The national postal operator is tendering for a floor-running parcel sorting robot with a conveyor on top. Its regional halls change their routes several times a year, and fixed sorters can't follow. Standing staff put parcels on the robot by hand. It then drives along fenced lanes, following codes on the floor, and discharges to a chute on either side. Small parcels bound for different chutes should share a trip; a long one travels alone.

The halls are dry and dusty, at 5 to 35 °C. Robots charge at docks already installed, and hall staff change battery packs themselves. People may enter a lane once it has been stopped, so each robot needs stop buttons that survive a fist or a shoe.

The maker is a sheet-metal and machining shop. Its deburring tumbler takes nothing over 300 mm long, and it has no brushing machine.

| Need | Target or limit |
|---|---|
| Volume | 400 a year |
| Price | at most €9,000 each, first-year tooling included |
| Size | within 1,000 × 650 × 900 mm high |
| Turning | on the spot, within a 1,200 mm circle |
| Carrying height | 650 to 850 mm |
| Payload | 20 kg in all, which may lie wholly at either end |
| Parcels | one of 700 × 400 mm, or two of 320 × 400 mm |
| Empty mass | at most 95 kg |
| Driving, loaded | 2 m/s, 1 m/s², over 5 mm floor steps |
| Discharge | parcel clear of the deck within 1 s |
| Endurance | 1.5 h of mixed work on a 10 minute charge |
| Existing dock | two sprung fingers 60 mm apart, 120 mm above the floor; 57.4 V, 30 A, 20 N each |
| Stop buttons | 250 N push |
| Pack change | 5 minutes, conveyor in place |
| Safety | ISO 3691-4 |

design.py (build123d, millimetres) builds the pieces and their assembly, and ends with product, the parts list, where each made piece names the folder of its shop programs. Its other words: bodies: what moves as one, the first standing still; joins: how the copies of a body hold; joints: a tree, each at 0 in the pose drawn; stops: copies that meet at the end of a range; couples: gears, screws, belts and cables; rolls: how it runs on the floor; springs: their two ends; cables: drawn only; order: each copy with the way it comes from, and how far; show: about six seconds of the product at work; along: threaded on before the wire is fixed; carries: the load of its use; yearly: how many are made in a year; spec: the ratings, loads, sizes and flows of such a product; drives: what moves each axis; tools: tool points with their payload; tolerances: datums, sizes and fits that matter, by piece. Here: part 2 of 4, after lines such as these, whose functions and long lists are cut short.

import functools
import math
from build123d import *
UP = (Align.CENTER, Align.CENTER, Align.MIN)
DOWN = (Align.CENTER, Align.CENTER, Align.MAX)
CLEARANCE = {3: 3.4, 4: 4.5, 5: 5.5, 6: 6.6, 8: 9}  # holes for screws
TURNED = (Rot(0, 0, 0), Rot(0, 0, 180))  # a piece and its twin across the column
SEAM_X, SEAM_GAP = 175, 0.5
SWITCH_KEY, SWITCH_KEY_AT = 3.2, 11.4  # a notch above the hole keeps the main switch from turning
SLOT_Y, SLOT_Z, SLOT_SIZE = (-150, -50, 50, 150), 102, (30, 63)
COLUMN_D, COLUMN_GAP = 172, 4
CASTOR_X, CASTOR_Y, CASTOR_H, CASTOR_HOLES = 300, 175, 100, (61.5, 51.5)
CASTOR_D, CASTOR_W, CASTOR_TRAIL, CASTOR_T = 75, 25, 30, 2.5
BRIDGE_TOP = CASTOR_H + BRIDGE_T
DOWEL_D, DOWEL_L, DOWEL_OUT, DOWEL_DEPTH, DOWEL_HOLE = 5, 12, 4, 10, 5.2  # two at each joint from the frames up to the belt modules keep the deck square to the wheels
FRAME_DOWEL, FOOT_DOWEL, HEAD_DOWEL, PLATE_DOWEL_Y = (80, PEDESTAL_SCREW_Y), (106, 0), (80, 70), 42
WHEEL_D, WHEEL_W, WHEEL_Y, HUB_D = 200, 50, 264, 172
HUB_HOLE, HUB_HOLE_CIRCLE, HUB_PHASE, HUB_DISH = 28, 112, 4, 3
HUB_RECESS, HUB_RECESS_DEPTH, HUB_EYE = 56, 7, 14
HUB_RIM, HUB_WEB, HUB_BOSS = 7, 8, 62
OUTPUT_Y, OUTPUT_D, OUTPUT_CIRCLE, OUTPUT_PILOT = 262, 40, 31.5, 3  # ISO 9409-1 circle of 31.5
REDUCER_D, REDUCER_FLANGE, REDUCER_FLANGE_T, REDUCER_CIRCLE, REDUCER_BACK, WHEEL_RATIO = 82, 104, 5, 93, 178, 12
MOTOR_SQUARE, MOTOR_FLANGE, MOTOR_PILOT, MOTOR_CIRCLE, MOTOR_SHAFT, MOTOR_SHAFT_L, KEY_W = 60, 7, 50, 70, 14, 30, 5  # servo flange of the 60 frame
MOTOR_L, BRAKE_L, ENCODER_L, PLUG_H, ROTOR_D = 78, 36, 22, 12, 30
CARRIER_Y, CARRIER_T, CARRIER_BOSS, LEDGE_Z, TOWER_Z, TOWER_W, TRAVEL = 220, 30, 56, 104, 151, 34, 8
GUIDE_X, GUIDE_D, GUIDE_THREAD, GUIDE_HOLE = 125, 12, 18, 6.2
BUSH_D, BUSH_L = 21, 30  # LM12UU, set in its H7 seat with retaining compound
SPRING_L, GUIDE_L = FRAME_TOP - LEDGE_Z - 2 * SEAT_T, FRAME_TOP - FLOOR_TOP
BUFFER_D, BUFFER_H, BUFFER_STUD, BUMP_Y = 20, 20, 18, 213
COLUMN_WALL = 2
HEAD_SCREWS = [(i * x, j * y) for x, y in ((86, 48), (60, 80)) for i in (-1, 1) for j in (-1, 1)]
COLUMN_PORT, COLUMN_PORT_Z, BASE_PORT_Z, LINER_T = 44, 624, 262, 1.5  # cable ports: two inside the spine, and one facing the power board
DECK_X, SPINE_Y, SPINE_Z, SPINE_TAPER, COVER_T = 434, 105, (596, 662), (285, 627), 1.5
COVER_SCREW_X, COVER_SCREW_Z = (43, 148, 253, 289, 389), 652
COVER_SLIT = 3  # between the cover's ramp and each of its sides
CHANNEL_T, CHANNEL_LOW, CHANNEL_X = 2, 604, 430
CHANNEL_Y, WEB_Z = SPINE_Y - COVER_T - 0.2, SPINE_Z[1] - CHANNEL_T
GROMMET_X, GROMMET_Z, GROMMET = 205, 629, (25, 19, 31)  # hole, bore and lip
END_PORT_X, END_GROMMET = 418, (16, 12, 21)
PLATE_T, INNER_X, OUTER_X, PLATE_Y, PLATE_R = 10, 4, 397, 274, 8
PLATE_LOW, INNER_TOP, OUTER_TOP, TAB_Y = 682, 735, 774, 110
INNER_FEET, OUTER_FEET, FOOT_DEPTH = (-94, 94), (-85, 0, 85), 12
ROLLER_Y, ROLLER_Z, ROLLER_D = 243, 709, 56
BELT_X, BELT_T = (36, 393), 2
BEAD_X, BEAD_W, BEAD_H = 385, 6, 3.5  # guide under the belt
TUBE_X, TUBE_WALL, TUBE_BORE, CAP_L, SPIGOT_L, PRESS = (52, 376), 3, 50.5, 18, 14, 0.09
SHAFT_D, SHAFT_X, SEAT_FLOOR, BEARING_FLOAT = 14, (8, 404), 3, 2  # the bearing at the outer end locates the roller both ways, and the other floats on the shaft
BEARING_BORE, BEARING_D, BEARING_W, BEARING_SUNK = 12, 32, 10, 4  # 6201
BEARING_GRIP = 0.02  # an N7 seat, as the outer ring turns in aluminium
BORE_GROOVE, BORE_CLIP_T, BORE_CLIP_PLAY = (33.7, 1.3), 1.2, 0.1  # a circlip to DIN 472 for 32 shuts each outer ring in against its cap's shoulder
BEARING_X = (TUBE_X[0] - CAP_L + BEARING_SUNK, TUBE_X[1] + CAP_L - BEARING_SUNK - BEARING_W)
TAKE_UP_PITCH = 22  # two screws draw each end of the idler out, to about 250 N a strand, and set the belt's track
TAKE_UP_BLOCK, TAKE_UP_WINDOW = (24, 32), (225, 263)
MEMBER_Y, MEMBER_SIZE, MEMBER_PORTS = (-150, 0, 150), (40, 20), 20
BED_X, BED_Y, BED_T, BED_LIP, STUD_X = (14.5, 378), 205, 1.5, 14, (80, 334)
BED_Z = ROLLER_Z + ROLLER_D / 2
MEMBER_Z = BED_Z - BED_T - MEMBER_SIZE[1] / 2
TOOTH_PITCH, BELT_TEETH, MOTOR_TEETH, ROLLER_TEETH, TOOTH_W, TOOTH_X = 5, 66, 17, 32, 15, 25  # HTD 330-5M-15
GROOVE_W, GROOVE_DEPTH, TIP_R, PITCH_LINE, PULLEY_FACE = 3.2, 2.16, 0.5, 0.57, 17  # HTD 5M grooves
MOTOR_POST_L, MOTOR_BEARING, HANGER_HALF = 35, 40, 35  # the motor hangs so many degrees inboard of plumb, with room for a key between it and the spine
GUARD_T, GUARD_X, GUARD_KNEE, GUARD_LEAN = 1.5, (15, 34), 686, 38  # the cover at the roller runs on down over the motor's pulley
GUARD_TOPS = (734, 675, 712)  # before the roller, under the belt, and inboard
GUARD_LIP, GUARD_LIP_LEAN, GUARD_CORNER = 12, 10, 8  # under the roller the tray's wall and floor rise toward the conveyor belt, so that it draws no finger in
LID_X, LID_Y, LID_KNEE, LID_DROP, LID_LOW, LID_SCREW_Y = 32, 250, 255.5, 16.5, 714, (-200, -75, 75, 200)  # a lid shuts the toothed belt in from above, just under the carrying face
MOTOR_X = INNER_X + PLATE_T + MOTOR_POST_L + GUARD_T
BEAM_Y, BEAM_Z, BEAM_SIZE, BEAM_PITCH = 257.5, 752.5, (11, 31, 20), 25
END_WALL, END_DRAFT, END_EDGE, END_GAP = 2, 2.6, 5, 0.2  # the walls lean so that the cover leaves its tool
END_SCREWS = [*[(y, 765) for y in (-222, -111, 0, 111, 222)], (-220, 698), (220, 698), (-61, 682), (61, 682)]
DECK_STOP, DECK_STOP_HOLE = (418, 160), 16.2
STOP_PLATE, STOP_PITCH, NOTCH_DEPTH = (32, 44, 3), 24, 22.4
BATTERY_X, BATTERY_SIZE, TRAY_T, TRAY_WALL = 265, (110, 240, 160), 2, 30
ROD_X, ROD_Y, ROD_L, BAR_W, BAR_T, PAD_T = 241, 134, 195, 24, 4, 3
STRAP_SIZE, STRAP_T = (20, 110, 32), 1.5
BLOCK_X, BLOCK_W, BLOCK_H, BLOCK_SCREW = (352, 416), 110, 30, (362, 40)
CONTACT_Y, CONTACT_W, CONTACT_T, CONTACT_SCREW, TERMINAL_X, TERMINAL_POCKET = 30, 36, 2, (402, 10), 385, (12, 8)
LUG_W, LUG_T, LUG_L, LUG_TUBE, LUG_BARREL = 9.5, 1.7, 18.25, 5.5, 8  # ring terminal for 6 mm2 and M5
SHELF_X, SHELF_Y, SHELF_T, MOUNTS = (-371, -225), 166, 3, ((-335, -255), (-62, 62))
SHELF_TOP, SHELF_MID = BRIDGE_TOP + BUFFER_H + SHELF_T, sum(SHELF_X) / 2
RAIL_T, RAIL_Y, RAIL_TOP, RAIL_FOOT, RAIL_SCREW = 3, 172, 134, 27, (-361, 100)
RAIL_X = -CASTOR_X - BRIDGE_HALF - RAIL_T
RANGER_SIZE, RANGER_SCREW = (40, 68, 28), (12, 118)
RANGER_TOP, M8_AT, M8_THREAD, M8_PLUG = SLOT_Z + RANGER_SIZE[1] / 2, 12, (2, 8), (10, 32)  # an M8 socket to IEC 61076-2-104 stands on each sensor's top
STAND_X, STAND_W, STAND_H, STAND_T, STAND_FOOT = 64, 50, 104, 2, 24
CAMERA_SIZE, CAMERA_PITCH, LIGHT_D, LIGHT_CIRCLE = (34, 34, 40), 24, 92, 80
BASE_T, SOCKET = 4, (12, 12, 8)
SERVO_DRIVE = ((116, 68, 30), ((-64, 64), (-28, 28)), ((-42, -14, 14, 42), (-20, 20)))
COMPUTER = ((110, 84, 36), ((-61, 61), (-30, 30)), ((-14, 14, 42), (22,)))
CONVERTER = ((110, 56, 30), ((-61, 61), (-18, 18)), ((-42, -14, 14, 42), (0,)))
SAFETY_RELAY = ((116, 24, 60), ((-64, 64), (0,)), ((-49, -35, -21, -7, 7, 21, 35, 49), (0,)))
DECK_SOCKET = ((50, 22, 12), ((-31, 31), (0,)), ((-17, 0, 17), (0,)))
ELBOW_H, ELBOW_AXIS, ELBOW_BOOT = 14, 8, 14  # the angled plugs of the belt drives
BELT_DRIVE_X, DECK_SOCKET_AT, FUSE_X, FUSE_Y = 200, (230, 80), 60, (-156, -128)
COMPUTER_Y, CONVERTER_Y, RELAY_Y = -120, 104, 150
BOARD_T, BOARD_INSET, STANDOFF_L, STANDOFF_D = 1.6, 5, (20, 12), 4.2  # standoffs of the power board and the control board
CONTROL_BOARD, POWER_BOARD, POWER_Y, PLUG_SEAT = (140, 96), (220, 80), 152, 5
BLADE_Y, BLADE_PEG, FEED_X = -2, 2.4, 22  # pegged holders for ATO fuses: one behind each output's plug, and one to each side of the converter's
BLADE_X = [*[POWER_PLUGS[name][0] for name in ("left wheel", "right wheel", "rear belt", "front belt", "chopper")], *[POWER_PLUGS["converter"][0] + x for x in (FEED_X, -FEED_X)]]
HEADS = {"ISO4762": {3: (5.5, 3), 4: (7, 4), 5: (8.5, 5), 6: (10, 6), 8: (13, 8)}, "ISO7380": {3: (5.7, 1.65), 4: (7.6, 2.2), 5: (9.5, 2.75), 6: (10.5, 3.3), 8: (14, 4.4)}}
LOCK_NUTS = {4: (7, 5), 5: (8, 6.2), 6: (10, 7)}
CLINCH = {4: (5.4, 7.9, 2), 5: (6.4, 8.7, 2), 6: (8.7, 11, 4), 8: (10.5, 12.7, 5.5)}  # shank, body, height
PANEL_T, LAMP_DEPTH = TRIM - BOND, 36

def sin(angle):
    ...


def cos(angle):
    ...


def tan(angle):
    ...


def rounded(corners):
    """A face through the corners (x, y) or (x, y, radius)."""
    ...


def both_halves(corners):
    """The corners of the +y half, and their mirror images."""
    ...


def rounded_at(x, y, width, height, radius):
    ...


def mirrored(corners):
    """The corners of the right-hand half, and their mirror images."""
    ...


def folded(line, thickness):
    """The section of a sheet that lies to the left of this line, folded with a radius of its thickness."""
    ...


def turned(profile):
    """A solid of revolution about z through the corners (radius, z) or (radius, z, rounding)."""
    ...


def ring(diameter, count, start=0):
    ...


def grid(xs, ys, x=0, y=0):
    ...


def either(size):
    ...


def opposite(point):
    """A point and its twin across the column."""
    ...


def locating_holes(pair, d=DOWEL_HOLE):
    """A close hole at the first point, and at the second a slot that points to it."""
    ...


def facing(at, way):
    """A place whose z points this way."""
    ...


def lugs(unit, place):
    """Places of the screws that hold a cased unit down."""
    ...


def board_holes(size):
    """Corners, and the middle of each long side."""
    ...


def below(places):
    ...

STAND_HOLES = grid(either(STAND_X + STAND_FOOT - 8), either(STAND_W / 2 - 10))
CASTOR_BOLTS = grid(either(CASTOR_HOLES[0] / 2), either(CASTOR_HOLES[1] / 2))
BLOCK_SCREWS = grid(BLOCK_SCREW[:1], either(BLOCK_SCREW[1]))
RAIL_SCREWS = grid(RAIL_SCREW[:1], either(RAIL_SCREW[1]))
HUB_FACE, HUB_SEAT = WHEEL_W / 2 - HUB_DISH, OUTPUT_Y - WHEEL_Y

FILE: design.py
def hub_hollow():
    """The cast hollow behind the wheel's face, from the boss out to the rim."""
    web = HUB_FACE - HUB_WEB
    return [(HUB_BOSS / 2, HUB_SEAT - OUTPUT_PILOT), (HUB_BOSS / 2 + 3, web, 4), (HUB_D / 2 - HUB_RIM - 1.5, web, 4), (HUB_D / 2 - HUB_RIM, -WHEEL_W / 2)]


def make_wheel_hub():
    rim, floor, mouth = HUB_D / 2, HUB_FACE - HUB_RECESS_DEPTH, HUB_SEAT - OUTPUT_PILOT
    with BuildPart() as hub:
        add(turned([(HUB_EYE / 2, HUB_SEAT), (OUTPUT_D / 2, HUB_SEAT), (OUTPUT_D / 2, mouth + 0.5), (OUTPUT_D / 2 + 0.5, mouth), *hub_hollow(), (rim, -WHEEL_W / 2), (rim, WHEEL_W / 2),
                    (rim - 4, WHEEL_W / 2), (rim - 4 - HUB_DISH, HUB_FACE), (HUB_RECESS / 2 + 1, HUB_FACE), (HUB_RECESS / 2, HUB_FACE - 1), (HUB_RECESS / 2, floor), (HUB_EYE / 2, floor)]))
        with Locations(ring(HUB_HOLE_CIRCLE, 6)):
            Hole(HUB_HOLE / 2)
        with Locations(ring(OUTPUT_CIRCLE, 8)):
            Hole(CLEARANCE[5] / 2)
    return hub.part


def make_tyre():
    """A crowned polyurethane tread."""
    side, crown = WHEEL_W / 2, 0.8
    with BuildPart() as tyre:
        with BuildSketch(Plane.XZ) as section:
            with BuildLine():
                ThreePointArc((WHEEL_D / 2 - crown, -side), (WHEEL_D / 2, 0), (WHEEL_D / 2 - crown, side))
                Polyline((WHEEL_D / 2 - crown, side), (HUB_D / 2, side), (HUB_D / 2, -side), (WHEEL_D / 2 - crown, -side))
            make_face()
            fillet(section.vertices().group_by(Axis.X)[-1], 5)
        revolve(axis=Axis.Z)
    return tyre.part


# ================================================================ carriers of the electrics


def make_battery_tray():
    x, y = [side / 2 + 1 + TRAY_T for side in BATTERY_SIZE[:2]]
    with BuildPart() as tray:
        for plane, half, length in ((Plane.XZ, x, y), (Plane.YZ, y, x)):
            extrude(plane * folded([(-half, TRAY_WALL), (-half, 0), (half, 0), (half, TRAY_WALL)], TRAY_T), length - 3 * TRAY_T, both=True)
        with BuildSketch():
            RectangleRounded(60, 150, 12)
        extrude(amount=TRAY_T, mode=Mode.SUBTRACT)
    return tray.part


def make_battery_bar():
    with BuildPart() as bar:
        with BuildSketch():
            SlotCenterToCenter(2 * ROD_Y, BAR_W, rotation=90)
            with GridLocations(0, 2 * ROD_Y, 1, 2):
                Circle(CLEARANCE[6] / 2, mode=Mode.SUBTRACT)
        extrude(amount=BAR_T)
    return bar.part


CONTACT_HOLES = grid(CONTACT_SCREW[:1], either(CONTACT_SCREW[1]))
CONTACT_SCREWS = [(x, y + side) for side in either(CONTACT_Y) for x, y in CONTACT_HOLES]
TERMINALS = grid([TERMINAL_X], either(CONTACT_Y))


def make_charging_block():
    with BuildPart() as block:
        with BuildSketch():
            add(rounded_at(sum(BLOCK_X) / 2, 0, BLOCK_X[1] - BLOCK_X[0], BLOCK_W, 5))
            with Locations(BLOCK_SCREWS):
                Circle(CLEARANCE[5] / 2, mode=Mode.SUBTRACT)
        extrude(amount=BLOCK_H)
        with Locations([(x, y, BLOCK_H) for x, y in CONTACT_SCREWS]):
            Hole(5 / 2, 16)
        with Locations([(x, y, BLOCK_H) for x, y in TERMINALS]):
            Hole(TERMINAL_POCKET[0] / 2, TERMINAL_POCKET[1])
    return block.part


def make_charging_contact():
    """Hangs over the block's edge, clear of it by its bend. Its cable lug is clamped metal to metal, on a nut of its own."""
    face = BLOCK_X[1] + 1 + CONTACT_T
    with BuildPart() as contact:
        extrude(Plane.XZ * folded([(face, -BLOCK_H + 2), (face, CONTACT_T), (TERMINAL_X - 10, CONTACT_T)], CONTACT_T), CONTACT_W / 2, both=True)
        with Locations(CONTACT_HOLES):
            Hole(CLEARANCE[5] / 2)
        with Locations((TERMINAL_X, 0)):
            Hole(CLINCH[5][0] / 2)
    return contact.part


SHELF_UNITS = [(COMPUTER, Pos(SHELF_MID, COMPUTER_Y, SHELF_TOP)), (CONVERTER, Pos(SHELF_MID, CONVERTER_Y, SHELF_TOP)), (SAFETY_RELAY, Pos(SHELF_MID, RELAY_Y, SHELF_TOP))]
SHELF_SCREWS = [p for unit, place in SHELF_UNITS for p in lugs(unit, place)]
CONTROL_POSTS = [(SHELF_MID + x, y) for x, y in board_holes(CONTROL_BOARD)]


def make_electronics_plate():
    with BuildPart() as plate:
        with BuildSketch():
            add(rounded_at(SHELF_MID, 0, SHELF_X[1] - SHELF_X[0], 2 * SHELF_Y, 8))
            for points, d in ((grid(*MOUNTS), CLEARANCE[6]), (below(SHELF_SCREWS), CLINCH[4][0]), (CONTROL_POSTS, STANDOFF_D)):
                with Locations(points):
                    Circle(d / 2, mode=Mode.SUBTRACT)
        extrude(amount=SHELF_T)
    return plate.part


RANGER_SCREWS = [(y + side, RANGER_SCREW[1]) for y in SLOT_Y for side in either(RANGER_SCREW[0])]


def make_sensor_rail():
    """An angle: its foot is screwed to the nose's castor bridge from above, and the sensors hang in front of it."""
    with BuildPart() as rail:
        extrude(Plane.XZ * folded([(RAIL_X, RAIL_TOP), (RAIL_X, BRIDGE_TOP), (RAIL_X + RAIL_FOOT, BRIDGE_TOP)], RAIL_T), RAIL_Y, both=True)
        fillet(rail.edges().filter_by(Axis.X).group_by(Axis.Z)[-1] + rail.edges().filter_by(Axis.Z).group_by(Axis.X)[-1], 4)
        with Locations(RAIL_SCREWS):
            Hole(CLEARANCE[4] / 2)
        with Locations(*[facing((RAIL_X, y, z), (-1, 0, 0)) for y, z in RANGER_SCREWS]):
            Hole(CLEARANCE[3] / 2, RAIL_T)
    return rail.part


CAMERA_SCREWS = grid(either(CAMERA_PITCH / 2), either(CAMERA_PITCH / 2))


def make_camera_stand():
    line = mirrored([(STAND_X + STAND_FOOT, 0), (STAND_X, 0), (STAND_X, STAND_H)])[::-1]
    with BuildPart() as stand:
        extrude(Plane.XZ * folded(line, STAND_T), STAND_W / 2, both=True)
        for points, d in ((STAND_HOLES, CLEARANCE[4]), (CAMERA_SCREWS, CLEARANCE[3]), ([(0, 0)], 14)):
            with Locations(points):
                Hole(d / 2)
    return stand.part


def bare_board(size):
    with BuildPart() as board:
        with BuildSketch():
            RectangleRounded(*size, 3)
            with Locations(board_holes(size)):
                Circle(3.2 / 2, mode=Mode.SUBTRACT)
        extrude(amount=BOARD_T)
    return board.part


def make_control_board():
    return bare_board(CONTROL_BOARD)


def make_power_board():
    with BuildPart() as board:
        add(bare_board(POWER_BOARD))
        with Locations(grid(BLADE_X, [BLADE_Y])):
            Hole(BLADE_PEG / 2)
    return board.part


# ================================================================ the deck

BELT_DRIVE = Pos(BELT_DRIVE_X, 0, WEB_Z) * Rot(180, 0, 0)
JUNCTION = Pos(*DECK_SOCKET_AT, WEB_Z) * Rot(180, 0, 0)
SPINE_SCREWS = lugs(SERVO_DRIVE, BELT_DRIVE) + lugs(DECK_SOCKET, JUNCTION)
PLATE_FEET = grid([INNER_X + PLATE_T / 2], INNER_FEET) + grid([OUTER_X + PLATE_T / 2], OUTER_FEET)
PLATE_DOWELS = grid([INNER_X + PLATE_T / 2, OUTER_X + PLATE_T / 2], [PLATE_DOWEL_Y])
MEMBER_SCREWS = [(y + side, MEMBER_Z) for y in MEMBER_Y for side in either(MEMBER_PORTS / 2)]
BED_STUDS = grid(STUD_X, MEMBER_Y)
PITCH_RADII = [teeth * TOOTH_PITCH / (2 * math.pi) for teeth in (MOTOR_TEETH, ROLLER_TEETH)]
STRAIGHTS = BELT_TEETH * TOOTH_PITCH - math.pi * sum(PITCH_RADII)
CENTRES = (STRAIGHTS + math.sqrt(STRAIGHTS**2 - 8 * (PITCH_RADII[1] - PITCH_RADII[0]) ** 2)) / 4
MOTOR_AT = (-ROLLER_Y + CENTRES * sin(MOTOR_BEARING), ROLLER_Z - CENTRES * cos(MOTOR_BEARING))
MOTOR_POSTS = [(MOTOR_AT[0] + y, MOTOR_AT[1] + z) for y, z in ring(MOTOR_CIRCLE, 4, 45)]
HANGER_LOW, HANGER_SIDE = MOTOR_AT[1] - HANGER_HALF, MOTOR_AT[0] + HANGER_HALF
STOP_SCREWS = [(OUTER_X + PLATE_T / 2, DECK_STOP[1] + side) for side in either(STOP_PITCH / 2)]
COVER_SCREWS = [facing((x, y, COVER_SCREW_Z), (0, y, 0)) for x in COVER_SCREW_X for y in either(SPINE_Y)]
GROMMET_SEAT = facing((GROMMET_X, -CHANNEL_Y, GROMMET_Z), (0, -1, 0))


def on_slant(z):
    """The point at this height on the slanted edge that the guard and the inner plate's motor hanger share."""
    return -PLATE_Y - GUARD_T + (GUARD_KNEE - z) * tan(GUARD_LEAN), z


def make_spine_channel():
    """The backbone: open below, for the belt drives, the cables and the screws of the modules."""
    rise = (SPINE_TAPER[1] - SPINE_Z[0]) / (DECK_X - SPINE_TAPER[0])
    with BuildPart() as channel:
        extrude(Plane.YZ * folded([(CHANNEL_Y, CHANNEL_LOW), (CHANNEL_Y, SPINE_Z[1]), (-CHANNEL_Y, SPINE_Z[1]), (-CHANNEL_Y, CHANNEL_LOW)], CHANNEL_T), CHANNEL_X, both=True)
        for turn in TURNED:
            taper = rounded([(SPINE_TAPER[0], CHANNEL_LOW), (DECK_X, CHANNEL_LOW), (DECK_X, CHANNEL_LOW + rise * (DECK_X - SPINE_TAPER[0]))])
            extrude(turn * (Plane.XZ * taper), SPINE_Y, both=True, mode=Mode.SUBTRACT)
            with Locations(turn):
                for points, d in ((PLATE_FEET, CLEARANCE[5]), (below(SPINE_SCREWS), CLINCH[4][0]), ([(END_PORT_X, 0)], END_GROMMET[0])):
                    with Locations([(x, y, SPINE_Z[1]) for x, y in points]):
                        Hole(d / 2, CHANNEL_T)
                with Locations(*COVER_SCREWS):
                    Hole(CLINCH[4][0] / 2, 2 * CHANNEL_T)
                with Locations(GROMMET_SEAT):
                    Hole(GROMMET[0] / 2, CHANNEL_T)
        with Locations([(x, y, SPINE_Z[1]) for x, y in HEAD_SCREWS]):
            Hole(CLINCH[6][0] / 2, CHANNEL_T)
        with BuildSketch(Plane.XY.offset(WEB_Z)):
            add([locating_holes(opposite(HEAD_DOWEL)), *[turn * locating_holes(PLATE_DOWELS) for turn in TURNED]])
        extrude(amount=CHANNEL_T, mode=Mode.SUBTRACT)
    return channel.part


def make_spine_cover():
    """Half of the pan under the deck: a floor that ramps up to the end, and two sides."""
    (low, top), (knee, end_z), start = SPINE_Z, SPINE_TAPER, SEAM_GAP / 2
    side_from, stop = low + 2 * COVER_T + 1, knee - 3
    with BuildPart() as cover:
        extrude(Plane.XZ * folded([(stop - 10, low), (knee, low), (DECK_X, end_z), (DECK_X, top)], COVER_T), SPINE_Y - COVER_T - COVER_SLIT, both=True)
        extrude(Plane.YZ.offset(start) * folded([(-SPINE_Y, side_from), (-SPINE_Y, low), (SPINE_Y, low), (SPINE_Y, side_from)], COVER_T), stop - start, dir=(1, 0, 0))
        with BuildSketch(Plane.XZ.offset(SPINE_Y - COVER_T / 2), Plane.XZ.offset(-SPINE_Y + COVER_T / 2)):
            add(rounded([(start, side_from), (knee + (side_from - low) * (DECK_X - knee) / (end_z - low), side_from), (DECK_X, end_z), (DECK_X, top), (start, top)]))
            with Locations(grid(COVER_SCREW_X, [COVER_SCREW_Z])):
                Circle(CLEARANCE[4] / 2, mode=Mode.SUBTRACT)
        extrude(amount=COVER_T / 2, both=True)
        with Locations((0, 0, low)):
            Cylinder(COLUMN_D / 2 + 1, 3 * COVER_T, mode=Mode.SUBTRACT)
        with BuildSketch(Plane.XZ.offset(SPINE_Y)), Locations((GROMMET_X, top)):  # open above, so that the cover drops off past the motor's cables
            SlotCenterToCenter(2 * (top - GROMMET_Z), GROMMET[2] + 2, rotation=90)
        extrude(amount=-COVER_T, mode=Mode.SUBTRACT)
    return cover.part


def side_plate(outline, inward, feet):
    """What both plates of a module have; the rollers lie on the side `inward` of it."""
    with BuildPart() as plate:
        with BuildSketch():
            add(outline)
            add(rounded_at(sum(TAKE_UP_WINDOW) / 2, ROLLER_Z, TAKE_UP_WINDOW[1] - TAKE_UP_WINDOW[0], TAKE_UP_BLOCK[1] + 0.8, 2), mode=Mode.SUBTRACT)
            with Locations([*MEMBER_SCREWS, (-ROLLER_Y, ROLLER_Z)]):
                Circle(CLEARANCE[5] / 2, mode=Mode.SUBTRACT)
        extrude(amount=PLATE_T)
        with Locations(facing((-ROLLER_Y, ROLLER_Z, PLATE_T * (inward > 0)), (0, 0, inward))):
            Hole(BEARING_BORE / 2, PLATE_T - SEAT_FLOOR)
        with Locations(*[facing((PLATE_Y, ROLLER_Z + z, PLATE_T / 2), (1, 0, 0)) for z in either(TAKE_UP_PITCH / 2)]):
            Hole(CLEARANCE[4] / 2, PLATE_Y - ROLLER_Y)
        with Locations(*[facing((y, SPINE_Z[1], PLATE_T / 2), (0, -1, 0)) for y in feet]):
            Hole(5 / 2, FOOT_DEPTH)
        with Locations(facing((PLATE_DOWEL_Y, SPINE_Z[1], PLATE_T / 2), (0, -1, 0))):
            Hole(DOWEL_D / 2, DOWEL_DEPTH)
    return plate.part


def make_inner_plate():
    hanger = [(*on_slant(GUARD_KNEE - GUARD_T / tan(GUARD_LEAN)), PLATE_R), (*on_slant(HANGER_LOW), PLATE_R), (HANGER_SIDE, HANGER_LOW, PLATE_R), (HANGER_SIDE, PLATE_LOW, 5)]
    half = [(SPINE_Y - 2, SPINE_Z[1], 3), (SPINE_Y, PLATE_LOW, 5), (PLATE_Y, PLATE_LOW, PLATE_R), (PLATE_Y, INNER_TOP, PLATE_R)]
    corners = mirrored(half)
    with BuildPart() as plate:
        add(side_plate(rounded([*corners[:-3], *hanger, *corners[-2:]]), 1, INNER_FEET))
        with BuildSketch():
            with Locations(MOTOR_POSTS):
                SlotCenterToCenter(5, CLEARANCE[5], rotation=90 + MOTOR_BEARING)  # the toothed belt is tightened along these
            add([rounded_at(y, PLATE_LOW + 20, 90, 20, 9) for y in either(MEMBER_Y[-1] / 2)])
            with Locations(grid(LID_SCREW_Y, [MEMBER_Z])):
                Circle(4 / 2)
        extrude(amount=PLATE_T, mode=Mode.SUBTRACT)
    return plate.part


def make_belt_guard():
    """A tray round the toothed belt, clamped under the motor's flange; the inner plate closes its open side."""
    (rim, reach), (front, top, inboard), bend = GUARD_X, GUARD_TOPS, 2 * GUARD_T
    slant = [Vector(on_slant(z)) + Vector(bend / cos(GUARD_LEAN), 0) for z in (top, HANGER_LOW + bend)]
    floor = [*slant, Vector(HANGER_SIDE - bend, HANGER_LOW + bend), Vector(HANGER_SIDE - bend, top)]
    wall = folded([(1, MOTOR_X), (-bend, MOTOR_X), (-bend, rim)], GUARD_T)
    lip = folded([(on_slant(top)[0] - GUARD_LIP * tan(GUARD_LIP_LEAN), top + GUARD_LIP), on_slant(top), on_slant(top - 10)], GUARD_T)
    with BuildPart() as guard:
        with BuildSketch(Plane.XY.offset(MOTOR_X)):
            add(rounded([*[(p.X, p.Y) for p in floor], (slant[0].X + GUARD_CORNER, top), (slant[0].X, top + GUARD_CORNER, GUARD_T)]))
            with Locations(MOTOR_AT):
                Circle(MOTOR_PILOT / 2 + 0.3, mode=Mode.SUBTRACT)
            with Locations(MOTOR_POSTS):
                Circle(CLEARANCE[5] / 2, mode=Mode.SUBTRACT)
        extrude(amount=-GUARD_T)
        for a, b in zip(floor, floor[1:]):
            way = (b - a).normalized()
            extrude(Plane(a + way, x_dir=(-way.Y, way.X, 0), z_dir=way) * wall, (b - a).length - 2, dir=way)
        for line in ([(-PLATE_Y - GUARD_T, front), on_slant(GUARD_KNEE), on_slant(top - 10)], [(HANGER_SIDE, top - 10), (HANGER_SIDE, inboard)]):
            extrude(Pos(0, 0, rim) * folded(line, GUARD_T), reach - rim, dir=(0, 0, 1))
        extrude(Pos(0, 0, reach + GUARD_T) * lip, MOTOR_X - bend - reach - 2 * GUARD_T, dir=(0, 0, 1))
    return guard.part


def make_belt_lid():
    """It lies on the bed between the two conveyor belts, and each end slopes down round a roller; its flange is screwed to the back of the inner plate."""
    back, top = INNER_X - GUARD_T, BED_Z + GUARD_T
    with BuildPart() as lid:
        extrude(Plane.XZ * folded([(LID_X, top), (back, top), (back, LID_LOW)], GUARD_T), LID_Y, both=True)
        extrude(Plane.YZ.offset(GUARD_X[0]) * folded(mirrored([(LID_KNEE + LID_DROP, top - LID_DROP), (LID_KNEE, top)]), GUARD_T), LID_X - GUARD_X[0], dir=(1, 0, 0))
        with BuildSketch(Plane.YZ.offset(back)):
            with Locations(grid(LID_SCREW_Y, [MEMBER_Z])):
                Circle(CLEARANCE[4] / 2)
            with Locations(grid(MEMBER_Y, [LID_LOW])):
                RectangleRounded(MEMBER_PORTS + 12, 2 * (MEMBER_Z - LID_LOW) + 12, 5)  # it drops over the heads of the cross members' screws
        extrude(amount=GUARD_T, mode=Mode.SUBTRACT)
    return lid.part


def end_outline(inset=0.0):
    """The end of the deck, with its tab down to the spine."""
    return rounded(mirrored([(TAB_Y - inset, SPINE_Z[1] + inset, PLATE_R - inset), (TAB_Y - inset, PLATE_LOW + inset, 6 + inset), (PLATE_Y - inset, PLATE_LOW + inset, PLATE_R - inset), (PLATE_Y - inset, OUTER_TOP - inset, PLATE_R - inset)]))


def make_outer_plate():
    with BuildPart() as plate:
        add(side_plate(end_outline(), -1, OUTER_FEET))
        with BuildSketch():
            add([rounded_at(y, BEAM_Z, BEAM_SIZE[0] + 1, BEAM_SIZE[1] + 1, 0.5) for y in either(BEAM_Y - 0.5)])
            add([rounded_at(y, ROLLER_Z, 90, 40, 10) for y in either(MEMBER_Y[-1] / 2)])  # lightening, hidden by the belt
            with Locations(END_SCREWS):
                Circle(3 / 2)
            with Locations((DECK_STOP[1], OUTER_TOP)):
                Rectangle(STOP_PLATE[1] + 1, 2 * STOP_PLATE[2])
        extrude(amount=PLATE_T, mode=Mode.SUBTRACT)
        with Locations(*[facing((y, OUTER_TOP - STOP_PLATE[2], PLATE_T / 2), (0, 1, 0)) for _, y in STOP_SCREWS]):
            Hole(4 / 2, 10)
        with Locations(*[facing((y, BEAM_Z + z, PLATE_T / 2), (y, 0, 0)) for y in either(PLATE_Y) for z in either(BEAM_PITCH / 2)]):
            Hole(CLEARANCE[3] / 2, PLATE_Y - BEAM_Y)
    return plate.part


def make_stop_plate():
    """Takes a blow on the stop button into the outer plate, past the thin cover."""
    length, width, thickness = STOP_PLATE
    with BuildPart() as plate:
        with BuildSketch():
            add(rounded_at(OUTER_X + length / 2, DECK_STOP[1], length, width, 2))
            for points, d in (([DECK_STOP], DECK_STOP_HOLE), (STOP_SCREWS, CLEARANCE[4])):
                with Locations(points):
                    Circle(d / 2, mode=Mode.SUBTRACT)
        extrude(amount=thickness)
    return plate.part


END_NOTCHES = [(DECK_STOP[1], OUTER_TOP, STOP_PLATE[1] + 1), (0, SPINE_Z[1], END_GROMMET[2] + 2)]  # open to the rim, so that the cover comes off without its wires
END_DEPTH = DECK_X - OUTER_X - PLATE_T


def end_shape(inset):
    """The end cover's outside or inside, running on behind its rim."""
    top = END_DEPTH - inset
    with BuildPart() as shape:
        loft([Pos(0, 0, z) * end_outline(0.1 + inset + z * tan(END_DRAFT)) for z in (-20, top)], ruled=True)
        fillet(shape.edges().group_by(Axis.Z)[-1], END_EDGE - inset)
    return shape.part


def make_end_cover():
    with BuildPart() as cover:
        add(end_shape(0))
        add(end_shape(END_WALL), mode=Mode.SUBTRACT)
        split(bisect_by=Plane.XY.offset(END_GAP))
        with Locations([(y, z, END_DEPTH) for y, z in END_SCREWS]):
            Hole(CLEARANCE[3] / 2, END_WALL + 1)
        for y, z, width in END_NOTCHES:
            with Locations((y, z)):
                Box(width, 10, NOTCH_DEPTH, align=UP, mode=Mode.SUBTRACT)
    return cover.part


def make_take_up_block():
    """The seat for the idler's shaft opens to +z."""
    with BuildPart() as block:
        with BuildSketch():
            RectangleRounded(*TAKE_UP_BLOCK, 3)
        extrude(amount=PLATE_T / 2, both=True)
        with Locations((0, 0, PLATE_T / 2)):
            CounterBoreHole(CLEARANCE[5] / 2, BEARING_BORE / 2, PLATE_T - SEAT_FLOOR)
        with Locations(*[facing((0, y, 0), (1, 0, 0)) for y in either(TAKE_UP_PITCH / 2)]):
            Hole(4 / 2)
    return block.part


def member_section():
    """A light 40 x 20 profile: outline with its slots, and the hollow between the two screw ports."""
    w, h, port = MEMBER_SIZE[0] / 2, MEMBER_SIZE[1] / 2, MEMBER_PORTS / 2
    slot = [(3, 0), (3, 1.8), (5.5, 1.8), (5.5, 3.2), (2.8, 6), (-2.8, 6), (-5.5, 3.2), (-5.5, 1.8), (-3, 1.8), (-3, 0)]
    quarter = [*[(w - deep, -across) for across, deep in slot[5:]], (w, h), *[(port + across, h - deep) for across, deep in slot]]
    return mirrored([(x, -y) for x, y in quarter[::-1]] + quarter), mirrored([(2.8, -8), (2.8, -5.5), (6, -2.5), (6, 2.5), (2.8, 5.5), (2.8, 8)])


MEMBER_L = OUTER_X - INNER_X - PLATE_T


def make_cross_member():
    outline, hollow = member_section()
    with BuildPart() as member:
        with BuildSketch():
            add(rounded(outline))
            add(rounded(hollow), mode=Mode.SUBTRACT)
            with GridLocations(MEMBER_PORTS, 0, 2, 1):
                Circle(4.2 / 2, mode=Mode.SUBTRACT)
        extrude(amount=MEMBER_L)
        with Locations(*[facing((x, 0, z), (0, 0, z - 1)) for x in either(MEMBER_PORTS / 2) for z in (0, MEMBER_L)]):
            Hole(5 / 2, 13)
        with Locations(*[facing((0, 0, x - INNER_X - PLATE_T), (0, 1, 0)) for x in STUD_X]):
            Hole(CLEARANCE[4] / 2)
        with Locations((0, MEMBER_SIZE[1] / 2, BEAD_X - INNER_X - PLATE_T)):
            Box(2 * MEMBER_SIZE[0], 2 * BEAD_H, BEAD_W + 2, mode=Mode.SUBTRACT)  # the belt's guide passes here
    return member.part


def make_slider_bed():
    with BuildPart() as bed:
        extrude(Plane.YZ.offset(BED_X[0]) * folded([(BED_Y, -BED_LIP), (BED_Y, 0), (-BED_Y, 0), (-BED_Y, -BED_LIP)], BED_T), BED_X[1] - BED_X[0], dir=(1, 0, 0))
        with Locations(BED_STUDS):
            Hole(4 / 2)
    return bed.part


def make_roller_tube():
    length = TUBE_X[1] - TUBE_X[0]
    end = [(ROLLER_D / 2 - TUBE_WALL, SPIGOT_L + 2), (TUBE_BORE / 2, SPIGOT_L + 1), (TUBE_BORE / 2, 0.5), (TUBE_BORE / 2 + 0.5, 0), (ROLLER_D / 2, 0)]
    with BuildPart() as tube:
        add(turned([*end, *[(r, length - z) for r, z in end[::-1]]]))
    return tube.part


CLIP_X = BEARING_X[1] + BEARING_W + 0.2  # groove to DIN 471 for 12, 1.1 wide

SHAFT_SHOULDERS = (BEARING_X[0] + BEARING_W + BEARING_FLOAT, BEARING_X[1])


def make_roller_shaft():
    r, (start, end) = BEARING_BORE / 2 - 0.01, SHAFT_X
    groove = [(r, CLIP_X), (5.75, CLIP_X), (5.75, CLIP_X + 1.1), (r, CLIP_X + 1.1)]
    shoulders = SHAFT_SHOULDERS
    with BuildPart() as shaft:
        add(turned([(0, start), (r - 0.5, start), (r, start + 0.5), (r, shoulders[0]), (SHAFT_D / 2, shoulders[0]), (SHAFT_D / 2, shoulders[1]), (r, shoulders[1]), *groove, (r, end - 0.5), (r - 0.5, end), (0, end)]))
        with Locations((0, 0, end)):
            Hole(5 / 2, 12)
    return shaft.part


CAP_BORE, CAP_HOLLOW = 26, 42
PULLEY_END = TUBE_X[0] - TOOTH_X + PULLEY_FACE / 2
BORE_GROOVE_Z = CAP_L - BEARING_SUNK + BORE_CLIP_PLAY


def cap_profile(face):
    """From the cap's face inward, down its bore and back up the spigot; z = 0 is the tube's end."""
    seat, spigot, shoulder = (BEARING_D - BEARING_GRIP) / 2, (TUBE_BORE + PRESS) / 2, CAP_L - BEARING_SUNK - BEARING_W
    return [(seat + 0.5, face), (seat, face - 0.5), (seat, shoulder), (CAP_BORE / 2, shoulder), (CAP_BORE / 2, 0), (CAP_HOLLOW / 2, 0), (CAP_HOLLOW / 2, -SPIGOT_L),
            (spigot - 0.6, -SPIGOT_L), (spigot, -SPIGOT_L + 1.5), (spigot, 0), (ROLLER_D / 2, 0)]


def bore_groove():
    return Pos(0, 0, BORE_GROOVE_Z) * make_sleeve(CAP_BORE, *BORE_GROOVE)


def make_roller_cap():
    r, middle, half = ROLLER_D / 2, BEAD_X - TUBE_X[1], BEAD_W / 2 + 0.5
    with BuildPart() as cap_:
        add(turned([*cap_profile(CAP_L), (r, middle - half), (r - BEAD_H - 0.5, middle - half), (r - BEAD_H - 0.5, middle + half), (r, middle + half), (r, CAP_L - 0.5), (r - 0.5, CAP_L)]))
        add(bore_groove(), mode=Mode.SUBTRACT)
    return cap_.part


def tooth_grooves(teeth, start=0):
    """The round-bottomed grooves of a 5M pulley; the tips between them are rounded for the roots of the belt's teeth."""
    crest = teeth * TOOTH_PITCH / (2 * math.pi) - PITCH_LINE
    with BuildSketch(mode=Mode.PRIVATE) as wheel:
        Circle(crest)
        with PolarLocations(crest - GROOVE_DEPTH + GROOVE_W / 2, teeth):
            Circle(GROOVE_W / 2, mode=Mode.SUBTRACT)
        fillet(wheel.vertices(), TIP_R)
    with BuildSketch(mode=Mode.PRIVATE) as grooves:
        Circle(crest + PITCH_LINE)
        add(wheel.sketch, rotation=start, mode=Mode.SUBTRACT)
    return grooves.sketch


def make_pulley_cap():
    crest, teeth_from = PITCH_RADII[1] - PITCH_LINE, PULLEY_END - PULLEY_FACE
    with BuildPart() as cap_:
        add(turned([*cap_profile(PULLEY_END), (ROLLER_D / 2, teeth_from), (crest, teeth_from), (crest, PULLEY_END)]))
        add(bore_groove(), mode=Mode.SUBTRACT)
        extrude(Pos(0, 0, teeth_from) * tooth_grooves(ROLLER_TEETH), PULLEY_FACE, dir=(0, 0, 1), mode=Mode.SUBTRACT)
    return cap_.part


# ================================================================ bought parts


@functools.cache
def make_screw(name):
    standard, size = name.split(" M")
    d, length = map(int, size.split("x"))
    head, height = HEADS[standard][d]
    crown = [(head / 2, 0.9 * height), (0.45 * head, height)] if standard == "ISO4762" else [(head / 2, 0.15 * height), (0.42 * head, 0.55 * height), (0.27 * head, height)]
    with BuildPart() as screw:
        add(turned([(0, -length), (0.39 * d, -length), (d / 2, 0.12 * d - length), (d / 2, 0), (head / 2, 0), *crown, (0, height)]))
        with BuildSketch(Plane.XY.offset(height)):
            RegularPolygon((0.4 if standard == "ISO4762" else 0.31) * d, 6, major_radius=False)
        extrude(amount=-0.55 * height, mode=Mode.SUBTRACT)
    return screw.part


def make_lock_nut(d):
    flats, height = LOCK_NUTS[d]
    with BuildPart() as nut:
        with BuildSketch():
            RegularPolygon(flats / 2, 6, major_radius=False)
        extrude(amount=0.74 * height)
        Cylinder(0.46 * flats, height, align=UP)
        Hole(d / 2)
    return nut.part


def make_clinch_nut(d):
    shank, body, height = CLINCH[d]
    return turned([(d / 2, -0.9), (shank / 2, -0.9), (shank / 2, 0), (body / 2, 0), (body / 2, height), (d / 2, height)])


def make_sleeve(bore, outside, length):
    """Studs, clinch standoffs and bearing rings."""
    return turned([(bore / 2, 0), (outside / 2, 0), (outside / 2, length), (bore / 2, length)])


def make_rod(d, length):
    """Threaded rods and set screws."""
    return turned([(0, -length), (d / 2, -length), (d / 2, 0), (0, 0)])


def make_standoff(d, flats, length, stud):
    """A hexagon standoff, tapped at both ends or with a stud below."""
    with BuildPart() as standoff:
        with BuildSketch():
            RegularPolygon(flats / 2, 6, major_radius=False)
        extrude(amount=length)
        with Locations((0, 0, length)):
            Hole(d / 2, 2.4 * d)
        if stud:
            Cylinder(d / 2, stud, align=DOWN)
        else:
            Hole(d / 2, 2.4 * d)
    return standoff.part


def make_circlip(groove, thickness, width, lug):
    with BuildPart() as clip:
        with BuildSketch():
            with Locations((0, 0.2 * width)):
                Circle(groove / 2 + 0.8 * width)
            Rectangle(3 * lug, groove / 2 + lug, align=(Align.CENTER, Align.MAX))
            Circle(groove / 2 + lug, mode=Mode.INTERSECT)
            Circle(groove / 2, mode=Mode.SUBTRACT)
            Rectangle(lug, groove, align=(Align.CENTER, Align.MAX), mode=Mode.SUBTRACT)
        extrude(amount=thickness)
    return clip.part


def make_bore_circlip(width, lug, gap, hole):
    """Sprung into its groove; it thins toward the lugs at -y."""
    r = BORE_GROOVE[0] / 2
    with BuildPart() as clip:
        with BuildSketch():
            Circle(r + width)
            with Locations((0, -0.2 * width)):
                Circle(r - 0.8 * width, mode=Mode.SUBTRACT)
            with Locations((0, -r)):
                Rectangle(gap + 4 * hole, 2 * (lug + 1))
            Circle(r, mode=Mode.INTERSECT)
            Rectangle(gap, 2 * r, align=(Align.CENTER, Align.MAX), mode=Mode.SUBTRACT)
            with Locations(grid(either(gap / 2 + hole), [lug + 1 - hole - r])):
                Circle(hole / 2, mode=Mode.SUBTRACT)
        extrude(amount=BORE_CLIP_T)
    return clip.part


def make_ball_bush():
    r, bore = BUSH_D / 2 - 0.01, GUIDE_D / 2 + 0.02
    end = [(bore, 0.6), (8.7, 0.6), (8.7, 0), (r - 0.4, 0), (r, 0.4), (r, 3.5), (10, 3.5), (10, 4.8), (r, 4.8)]
    return turned([*end, *[(x, BUSH_L - z) for x, z in end[::-1]]])


def make_guide_post():
    end = [(0, GUIDE_THREAD), (3, GUIDE_THREAD), (3, 0), (GUIDE_D / 2 - 0.3, 0), (GUIDE_D / 2, 0.3)]
    return turned([*end, *[(x, GUIDE_L - z) for x, z in end[::-1]]])


def make_dowel():
    end = [(0, 0), (0.4 * DOWEL_D, 0), (DOWEL_D / 2, 0.1 * DOWEL_D)]
    return turned([*end, *[(x, DOWEL_L - z) for x, z in end[::-1]]])


def make_buffer_stud():
    return turned([(0, -BUFFER_STUD), (3, -BUFFER_STUD), (3, 0), (BUFFER_D / 2 - 0.3, 0), (BUFFER_D / 2 - 0.3, 2), (0, 2)])


def make_buffer_rubber():
    return turned([(0, 2), (BUFFER_D / 2, 2), (BUFFER_D / 2, BUFFER_H), (0, BUFFER_H)])


def make_mount_rubber():
    return turned([(0, 2), (BUFFER_D / 2, 2), (BUFFER_D / 2, BUFFER_H - 2), (4.7, BUFFER_H - 2), (4.7, BUFFER_H - 7), (0, BUFFER_H - 7)])


def make_mount_nut():
    return turned([(r, BUFFER_H - z) for r, z in ((0, 7), (4.7, 7), (4.7, 2), (BUFFER_D / 2 - 0.3, 2), (BUFFER_D / 2 - 0.3, 0), (3, 0), (3, 6), (0, 6))])


def make_grommet(hole, bore, lip):
    """Its tapered end is pushed through the hole."""
    back = -CHANNEL_T
    return turned([(bore / 2, 2), (lip / 2, 2, 0.8), (lip / 2, 0), (hole / 2, 0), (hole / 2, back), (hole / 2 + 0.9, back), (hole / 2 + 0.9, back - 1), (hole / 2 - 0.5, back - 3), (bore / 2, back - 3)])


def make_port_liner():
    """A rubber channel round the edge of the column's +x port."""
    def ring_of_wall(grow, inside, outside):
        return make_sleeve(COLUMN_D - 2 * COLUMN_WALL - 2 * grow, COLUMN_D + 2 * grow, 2 * COLUMN_PORT_Z) & (Plane.YZ * Pos(0, COLUMN_PORT_Z) * make_sleeve(inside, outside, COLUMN_D))

    with BuildPart() as liner:
        add(ring_of_wall(LINER_T, COLUMN_PORT - 2 * LINER_T, COLUMN_PORT + 8))
        add(ring_of_wall(0, COLUMN_PORT, 2 * COLUMN_PORT), mode=Mode.SUBTRACT)
    return liner.part


def make_cable_lug():
    """A copper tube pressed flat at one end; the wire leaves along +x."""
    barrel, r = Plane.YZ.offset(LUG_L - LUG_BARREL), LUG_TUBE / 2
    with BuildPart() as lug:
        with BuildSketch():
            Circle(LUG_W / 2)
            with Locations((LUG_W / 4, 0)):
                Rectangle(LUG_W / 2 + 0.2, LUG_W)
            Circle(5.3 / 2, mode=Mode.SUBTRACT)
        extrude(amount=LUG_T)
        with BuildSketch(Plane.YZ.offset(LUG_W / 2)), Locations((0, LUG_T / 2)):
            RectangleRounded(LUG_W, LUG_T, 0.2 * LUG_T)
        with BuildSketch(barrel), Locations((0, r)):
            RectangleRounded(LUG_TUBE, LUG_TUBE, r - 0.02)
        loft()
        with BuildSketch(barrel), Locations((0, r)):
            Circle(r)
            Circle(3.8 / 2, mode=Mode.SUBTRACT)
        extrude(amount=LUG_BARREL)
        with Locations((LUG_L - LUG_BARREL + 1.3, 0, LUG_TUBE)):
            Cylinder(0.8, LUG_TUBE, mode=Mode.SUBTRACT)  # to see that the wire is home
    return lug.part


CASTOR_AXLE, CASTOR_CROWN = (CASTOR_TRAIL, 0, CASTOR_D / 2 - CASTOR_H), -CASTOR_T - 9


def make_castor_plate():
    with BuildPart() as plate:
        with BuildSketch():
            RectangleRounded(77, 67, 6)
            with Locations(CASTOR_BOLTS):
                Circle(8.2 / 2, mode=Mode.SUBTRACT)
        extrude(amount=-CASTOR_T)
        add(turned([(0, -1), (18, -1), (18, -CASTOR_T), (23, -6.8), (5, -6.8), (5, -14.2), (7.4, -14.2), (5, -16.6), (0, -16.6)]))  # upper race and king pin
    return plate.part


def make_castor_fork():
    trail, _, axle = CASTOR_AXLE
    with BuildPart() as fork:
        extrude(Plane.YZ * folded([(18.5, axle - 12), (18.5, CASTOR_CROWN), (-18.5, CASTOR_CROWN), (-18.5, axle - 12)], CASTOR_T), 45, both=True)
        extrude(Plane.XZ * rounded([(-25, CASTOR_CROWN), (-25, CASTOR_CROWN - 9), (trail, axle - 14, 9), (trail + 14, axle, 9), (25, CASTOR_CROWN)]), 30, both=True, mode=Mode.INTERSECT)
        with Locations((0, 0, CASTOR_CROWN)):
            Cone(25, 23, 4.5, align=UP)
            Hole(5.1)
        with Locations(Pos(CASTOR_AXLE) * Rot(90, 0, 0)):
            Cylinder(4, 46)
    return fork.part


def make_castor_wheel():
    half = [(4.1, 15.8), (9, 15.8), (9, 5), (25, 5), (25, 11.8), (28.5, 11.8), (28.5, CASTOR_W / 2), (CASTOR_D / 2, CASTOR_W / 2, 4)]
    return turned(both_halves(half))


def motor_section():
    """A square with its corners relieved for the flange screws."""
    with BuildSketch(mode=Mode.PRIVATE) as section:
        Rectangle(MOTOR_SQUARE, MOTOR_SQUARE)
        with PolarLocations(MOTOR_CIRCLE / 2 + 7, 4, 45):
            Circle(12, mode=Mode.SUBTRACT)
    return section.sketch


def motor_stage(top, length, plug_z):
    """A length of the motor's case, with a plug on its +x side."""
    with BuildPart() as stage:
        extrude(Pos(0, 0, top) * motor_section(), length, dir=(0, 0, -1))
        with Locations((MOTOR_SQUARE / 2, 0, plug_z)):
            Box(PLUG_H, 20, 16, align=(Align.MIN, Align.CENTER, Align.CENTER))
    return stage.part


def make_motor():
    """The stator in its case; the flange's face is z = 0 and the shaft points to +z."""
    with BuildPart() as motor:
        with BuildSketch():
            RectangleRounded(MOTOR_SQUARE, MOTOR_SQUARE, 6)
            with Locations(ring(MOTOR_CIRCLE, 4, 45)):
                Circle(CLEARANCE[5] / 2, mode=Mode.SUBTRACT)
        extrude(amount=-MOTOR_FLANGE)
        add(motor_stage(-MOTOR_FLANGE, MOTOR_L - MOTOR_FLANGE, 12 - MOTOR_L))
        Cylinder(MOTOR_PILOT / 2 - 0.01, 3, align=UP)
        Hole(MOTOR_SHAFT / 2 + 0.03)
        with Locations((0, 0, -14)):
            Cylinder(ROTOR_D / 2 + 0.5, MOTOR_L - 26, align=DOWN, mode=Mode.SUBTRACT)
    return motor.part


def make_rotor():
    with BuildPart() as rotor:
        r = MOTOR_SHAFT / 2
        add(turned([(0, 1 - MOTOR_L), (r, 1 - MOTOR_L), (r, 12.2 - MOTOR_L), (ROTOR_D / 2, 12.2 - MOTOR_L), (ROTOR_D / 2, -14.2), (r, -14.2), (r, MOTOR_SHAFT_L - 0.5), (r - 0.5, MOTOR_SHAFT_L), (0, MOTOR_SHAFT_L)]))
        with Locations((r - 0.5, 0, MOTOR_SHAFT_L - 12)):
            Box(KEY_W, KEY_W, 20)
    return rotor.part


def make_brake():
    return motor_stage(0, BRAKE_L, -BRAKE_L / 2)


def make_encoder():
    with BuildPart() as encoder:
        add(motor_stage(0, ENCODER_L, -ENCODER_L / 2))
        chamfer(encoder.edges().group_by(Axis.Z)[0], 2)
    return encoder.part


def keyed_bore():
    with BuildSketch(mode=Mode.PRIVATE) as bore:
        Circle(MOTOR_SHAFT / 2)
        Rectangle(MOTOR_SHAFT / 2 + 2.3, KEY_W, align=(Align.MIN, Align.CENTER))
    return bore.sketch


FLANGE_Y = CARRIER_Y + CARRIER_T / 2
SUN_Y = FLANGE_Y - 8


def make_reducer():
    """The housing of a flanged planetary reducer, drawn along the axle."""
    top, nose = FLANGE_Y + REDUCER_FLANGE_T, OUTPUT_Y - OUTPUT_PILOT - 2
    with BuildPart() as housing:
        add(turned([(MOTOR_PILOT / 2, REDUCER_BACK), (REDUCER_D / 2 - 1, REDUCER_BACK), (REDUCER_D / 2 - 0.02, REDUCER_BACK + 1), (REDUCER_D / 2 - 0.02, FLANGE_Y), (REDUCER_FLANGE / 2, FLANGE_Y),
                    (REDUCER_FLANGE / 2, top), (36, top), (36, nose - 2), (34, nose), (OUTPUT_D / 2 + 0.03, nose), (OUTPUT_D / 2 + 0.03, nose - 4), (30, nose - 4), (30, SUN_Y), (12.03, SUN_Y),
                    (12.03, SUN_Y - 5.9), (18.1, SUN_Y - 5.9), (18.1, SUN_Y - 14.1), (12.03, SUN_Y - 14.1), (12.03, REDUCER_BACK + 4), (MOTOR_PILOT / 2, REDUCER_BACK + 4)]))
        with Locations([(x, y, top) for x, y in ring(REDUCER_CIRCLE, 6)]):
            Hole(CLEARANCE[5] / 2, REDUCER_FLANGE_T)
        with Locations([(x, y, REDUCER_BACK) for x, y in ring(MOTOR_CIRCLE, 4, 45)]):
            Hole(5 / 2, 12)
    return housing.part


def make_reducer_input():
    with BuildPart() as hub:
        with Locations((0, 0, REDUCER_BACK + 5)):
            Cylinder(12, SUN_Y - REDUCER_BACK - 5, align=UP)
        with Locations((0, 0, SUN_Y - 10)):
            Cylinder(18, 8)  # the input bearing's inner race
        extrude(Pos(0, 0, REDUCER_BACK) * keyed_bore(), MOTOR_SHAFT_L + 1, dir=(0, 0, 1), mode=Mode.SUBTRACT)
    return hub.part


def make_reducer_output():
    """The planet carrier, which runs in the housing's two bearings."""
    r, back = OUTPUT_D / 2 - 0.01, OUTPUT_Y - OUTPUT_PILOT - 6.1
    with BuildPart() as carrier:
        add(turned([(0, SUN_Y + 0.1), (29.96, SUN_Y + 0.1), (29.96, back), (r, back), (r, OUTPUT_Y - 0.5), (r - 0.5, OUTPUT_Y), (0, OUTPUT_Y)]))
        with Locations([(x, y, OUTPUT_Y) for x, y in ring(OUTPUT_CIRCLE, 8)]):
            Hole(5 / 2, 11)
    return carrier.part


def make_motor_pulley():
    """The middle of its teeth is z = 0, and its hub with the set screw is at -z."""
    crest, half = PITCH_RADII[0] - PITCH_LINE, PULLEY_FACE / 2
    with BuildPart() as pulley:
        add(turned([(0, -half - 9.5), (12, -half - 9.5), (12, -half - 1.5), (16, -half - 1.5), (16, -half), (crest, -half), (crest, half), (16, half), (16, half + 1.5), (0, half + 1.5)]))
        extrude(tooth_grooves(MOTOR_TEETH, -tooth_bearing(BELT_TEETH - 2, 0)), half, both=True, mode=Mode.SUBTRACT)
        extrude(keyed_bore(), 2 * PULLEY_FACE, both=True, mode=Mode.SUBTRACT)
        with Locations(facing((0, 12, -half - 5.5), (0, 1, 0))):
            Hole(4 / 2, 8)
    return pulley.part


def along_belt(s, out):
    """The point so far round the toothed belt, and so far outside its pitch line; the motor is at the origin and the roller on +x."""
    small, large = PITCH_RADII
    lean = math.asin((small - large) / CENTRES)
    run = CENTRES * math.cos(lean)
    for centre, radius, start, wrap in ((0, small, math.pi / 2 - lean, 0), (CENTRES, large, math.pi / 2 - lean, math.pi - 2 * lean), (0, small, lean - math.pi / 2, math.pi + 2 * lean)):
        angle, beyond = start - min(s / radius, wrap), max(s - radius * wrap, 0)
        if beyond < run:
            return centre + (radius + out) * math.cos(angle) + beyond * math.sin(angle), (radius + out) * math.sin(angle) - beyond * math.cos(angle)
        s = beyond - run


def tooth_bearing(k, centre):
    """The direction of a tooth of the fitted belt from the pulley that it lies on: a groove points that way."""
    x, y = along_belt((k + 0.5) * TOOTH_PITCH, 0)
    return math.degrees(math.atan2(y, x - centre)) + 90 + MOTOR_BEARING


def make_toothed_belt():
    tooth = [(-1.6, 0), (-1.3, 1.2), (-0.6, 1.9), (0.6, 1.9), (1.3, 1.2), (1.6, 0)]
    inside = [along_belt((k + 0.5) * TOOTH_PITCH + s, -PITCH_LINE - depth) for k in range(BELT_TEETH) for s, depth in tooth]
    with BuildPart() as belt:
        with BuildSketch():
            add(rounded([along_belt(k * TOOTH_PITCH / 2, 1.2) for k in range(2 * BELT_TEETH)]))
            add(rounded(inside), mode=Mode.SUBTRACT)
        extrude(amount=TOOTH_W / 2, both=True)
    return belt.part


def make_conveyor_belt():
    with BuildPart() as belt:
        for x, width, inside in ((BELT_X[0], BELT_X[1] - BELT_X[0], ROLLER_D), (BEAD_X - BEAD_W / 2, BEAD_W, ROLLER_D - 2 * BEAD_H)):
            with BuildSketch(Plane.YZ.offset(x)):
                SlotCenterToCenter(2 * ROLLER_Y, ROLLER_D + 2 * BELT_T)
                SlotCenterToCenter(2 * ROLLER_Y, inside, mode=Mode.SUBTRACT)
            extrude(amount=width)
    return belt.part


def make_cased_unit(unit):
    """A case on a base with screw holes, with sockets on its lid."""
    (length, width, height), holes, sockets = unit
    with BuildPart() as case:
        with BuildSketch():
            RectangleRounded(2 * holes[0][1] + 11, width, 3)
            with Locations(grid(*holes)):
                Circle(CLEARANCE[4] / 2, mode=Mode.SUBTRACT)
        extrude(amount=BASE_T)
        with BuildSketch():
            RectangleRounded(length, width, 3)
        extrude(amount=height)
        with Locations([(x, y, height) for x, y in grid(*sockets)]):
            Box(*SOCKET, align=UP)
    return case.part


def make_drive_plug():
    """It stands on its socket's mouth, and its cable leaves along +y."""
    with BuildPart() as plug:
        with BuildSketch():
            RectangleRounded(*SOCKET[:2], 1.5)
        extrude(amount=ELBOW_H)
        with Locations(facing((0, 0, ELBOW_AXIS), (0, 1, 0))):
            Cylinder(4.5, ELBOW_BOOT, align=UP)
    return plug.part


def make_antenna():
    return turned([(0, 0), (5, 0), (5, 20), (3.5, 85, 3), (0, 85)])


BATTERY_SOCKETS = grid([27], [-100, 100, 76, 0])  # plus, minus, CAN, and a second minus for the charging contact


def make_battery():
    """The pack, with a lifting strap riveted to its lid over its middle."""
    width, length, height = STRAP_SIZE
    with BuildPart() as pack:
        Box(*BATTERY_SIZE, align=UP)
        fillet(pack.edges(), 5)
        with Locations([(x, y, BATTERY_SIZE[2]) for x, y in BATTERY_SOCKETS]):
            Box(20, 20, SOCKET[2], align=UP)
        extrude(Plane.YZ * Pos(0, BATTERY_SIZE[2]) * folded(mirrored([(length / 2 + 20, 0), (length / 2, 0), (length / 2 - 10, height)])[::-1], STRAP_T), width / 2, both=True)
    return pack.part


def make_battery_pad():
    with BuildPart() as pad:
        Box(BAR_W, BATTERY_SIZE[1] - 20, PAD_T, align=UP)
    return pad.part


def make_camera():
    """It hangs from z = 0 and looks down."""
    with BuildPart() as camera:
        Box(*CAMERA_SIZE, align=DOWN)
        fillet(camera.edges().filter_by(Axis.Z), 2)
        Cylinder(14, CAMERA_SIZE[2] + 26, align=DOWN)
        Cylinder(5, STAND_T + 6, align=UP)
        with Locations(CAMERA_SCREWS):
            Hole(3 / 2, 8)
    return camera.part


def make_ring_light():
    with BuildPart() as light:
        add(turned([(22, 0), (LIGHT_D / 2, 0), (LIGHT_D / 2, BASE_T), (35, BASE_T), (35, 14), (22, 14)]))
        with Locations(ring(LIGHT_CIRCLE, 4, 45)):
            Hole(CLEARANCE[4] / 2)
    return light.part


def make_range_sensor():
    """Its back is z = 0, and its y is the height above the floor."""
    with BuildPart() as sensor:
        extrude(rounded_at(0, SLOT_Z, *RANGER_SIZE[:2], 5), RANGER_SIZE[2], dir=(0, 0, 1))
        with Locations(grid([0], either(16), y=SLOT_Z)):
            Cylinder(10, RANGER_SIZE[2] + 1, align=UP)
        with Locations(grid(either(RANGER_SCREW[0]), RANGER_SCREW[1:])):
            Hole(3 / 2, 8)
        with Locations(facing((0, RANGER_TOP, M8_AT), (0, 1, 0))):
            Cylinder(8 / 2, M8_THREAD[1], align=UP)
    return sensor.part


def make_ranger_plug():
    """A straight moulded M8 plug; its ring screws onto the sensor's socket."""
    r, length, deep = M8_PLUG[0] / 2, M8_PLUG[1], M8_THREAD[1] - M8_THREAD[0] + 1
    return turned([(0, deep), (4, deep), (4, 0), (r, 0), (r, 9), (r - 0.5, 9), (r - 0.5, length - 10), (3, length), (0, length)])


def make_beam_sensor():
    """Its lens looks along -z."""
    with BuildPart() as sensor:
        Box(*BEAM_SIZE, align=UP)
        with Locations(*[facing((0, y, PLATE_T / 2), (1, 0, 0)) for y in either(BEAM_PITCH / 2)]):
            Hole(3 / 2)
    return sensor.part


def make_beam_lens():
    return turned([(0, 0), (5.4, 0), (4.4, -1.2), (0, -1.6)])


def make_barrel(d, collar, height, length):
    """The collar and threaded barrel of a button; the panel's face is z = 0."""
    return turned([(0, -length), (d / 2, -length), (d / 2, 0), (collar / 2, 0), (collar / 2, height, 1.2), (0.4 * d + 0.1, height), (0.4 * d + 0.1, -4), (0, -4)])


def make_mushroom(d, rise, height):
    return turned([(0, 1), (0.4 * d, 1), (0.4 * d, rise - height), (13, rise - height, 1.5), (15.5, rise - 1.5, 3), (0, rise)])


def make_push_cap(height):
    return turned([(0, 0), (8.8, 0), (8.8, height, 1.5), (0, height)])


def make_switch_collar():
    with BuildPart() as collar:
        add(make_barrel(22, 46, 8, 13))
        with Locations((0, 0, -4)):
            Cylinder(9.8, 1.6, align=UP, mode=Mode.SUBTRACT)  # keeps the knob's spindle
        with Locations((0, SWITCH_KEY_AT)):
            Cylinder(SWITCH_KEY / 2 - 0.2, 2.5, align=DOWN)
    return collar.part


def make_switch_contacts():
    """It screws onto the end of the collar's barrel."""
    with BuildPart() as contacts:
        add(make_contact_block(44, 44, 9.5, 52))
        Cylinder(22 / 2, 13, align=DOWN, mode=Mode.SUBTRACT)
    return contacts.part


def make_switch_knob():
    with BuildPart() as knob:
        add(turned([(0, -3.9), (9.7, -3.9), (9.7, -2.5), (8.8, -2.5), (8.8, 8.2), (22.5, 8.2), (22.5, 18, 3), (0, 18)]))
        with BuildSketch(Plane.XY.offset(18)):
            SlotOverall(42, 10, rotation=90)
        extrude(amount=10)
    return knob.part


def make_panel_nut(d, outside, height):
    with BuildPart() as nut:
        add(make_sleeve(d, outside, height))
        with PolarLocations(outside / 2 + 0.4, 8):
            Hole(1.2)
    return nut.part


def make_contact_block(width, length, front, back):
    with BuildPart() as block:
        with BuildSketch(Plane.XY.offset(-front)):
            RectangleRounded(width, length, 2)
        extrude(amount=front - back)
    return block.part


def make_lamp():
    return turned([(0, -LAMP_DEPTH), (8, -LAMP_DEPTH), (8, 0), (10, 0), (10, 2), (9, 2), (9, 5, 2.5), (0, 5)])
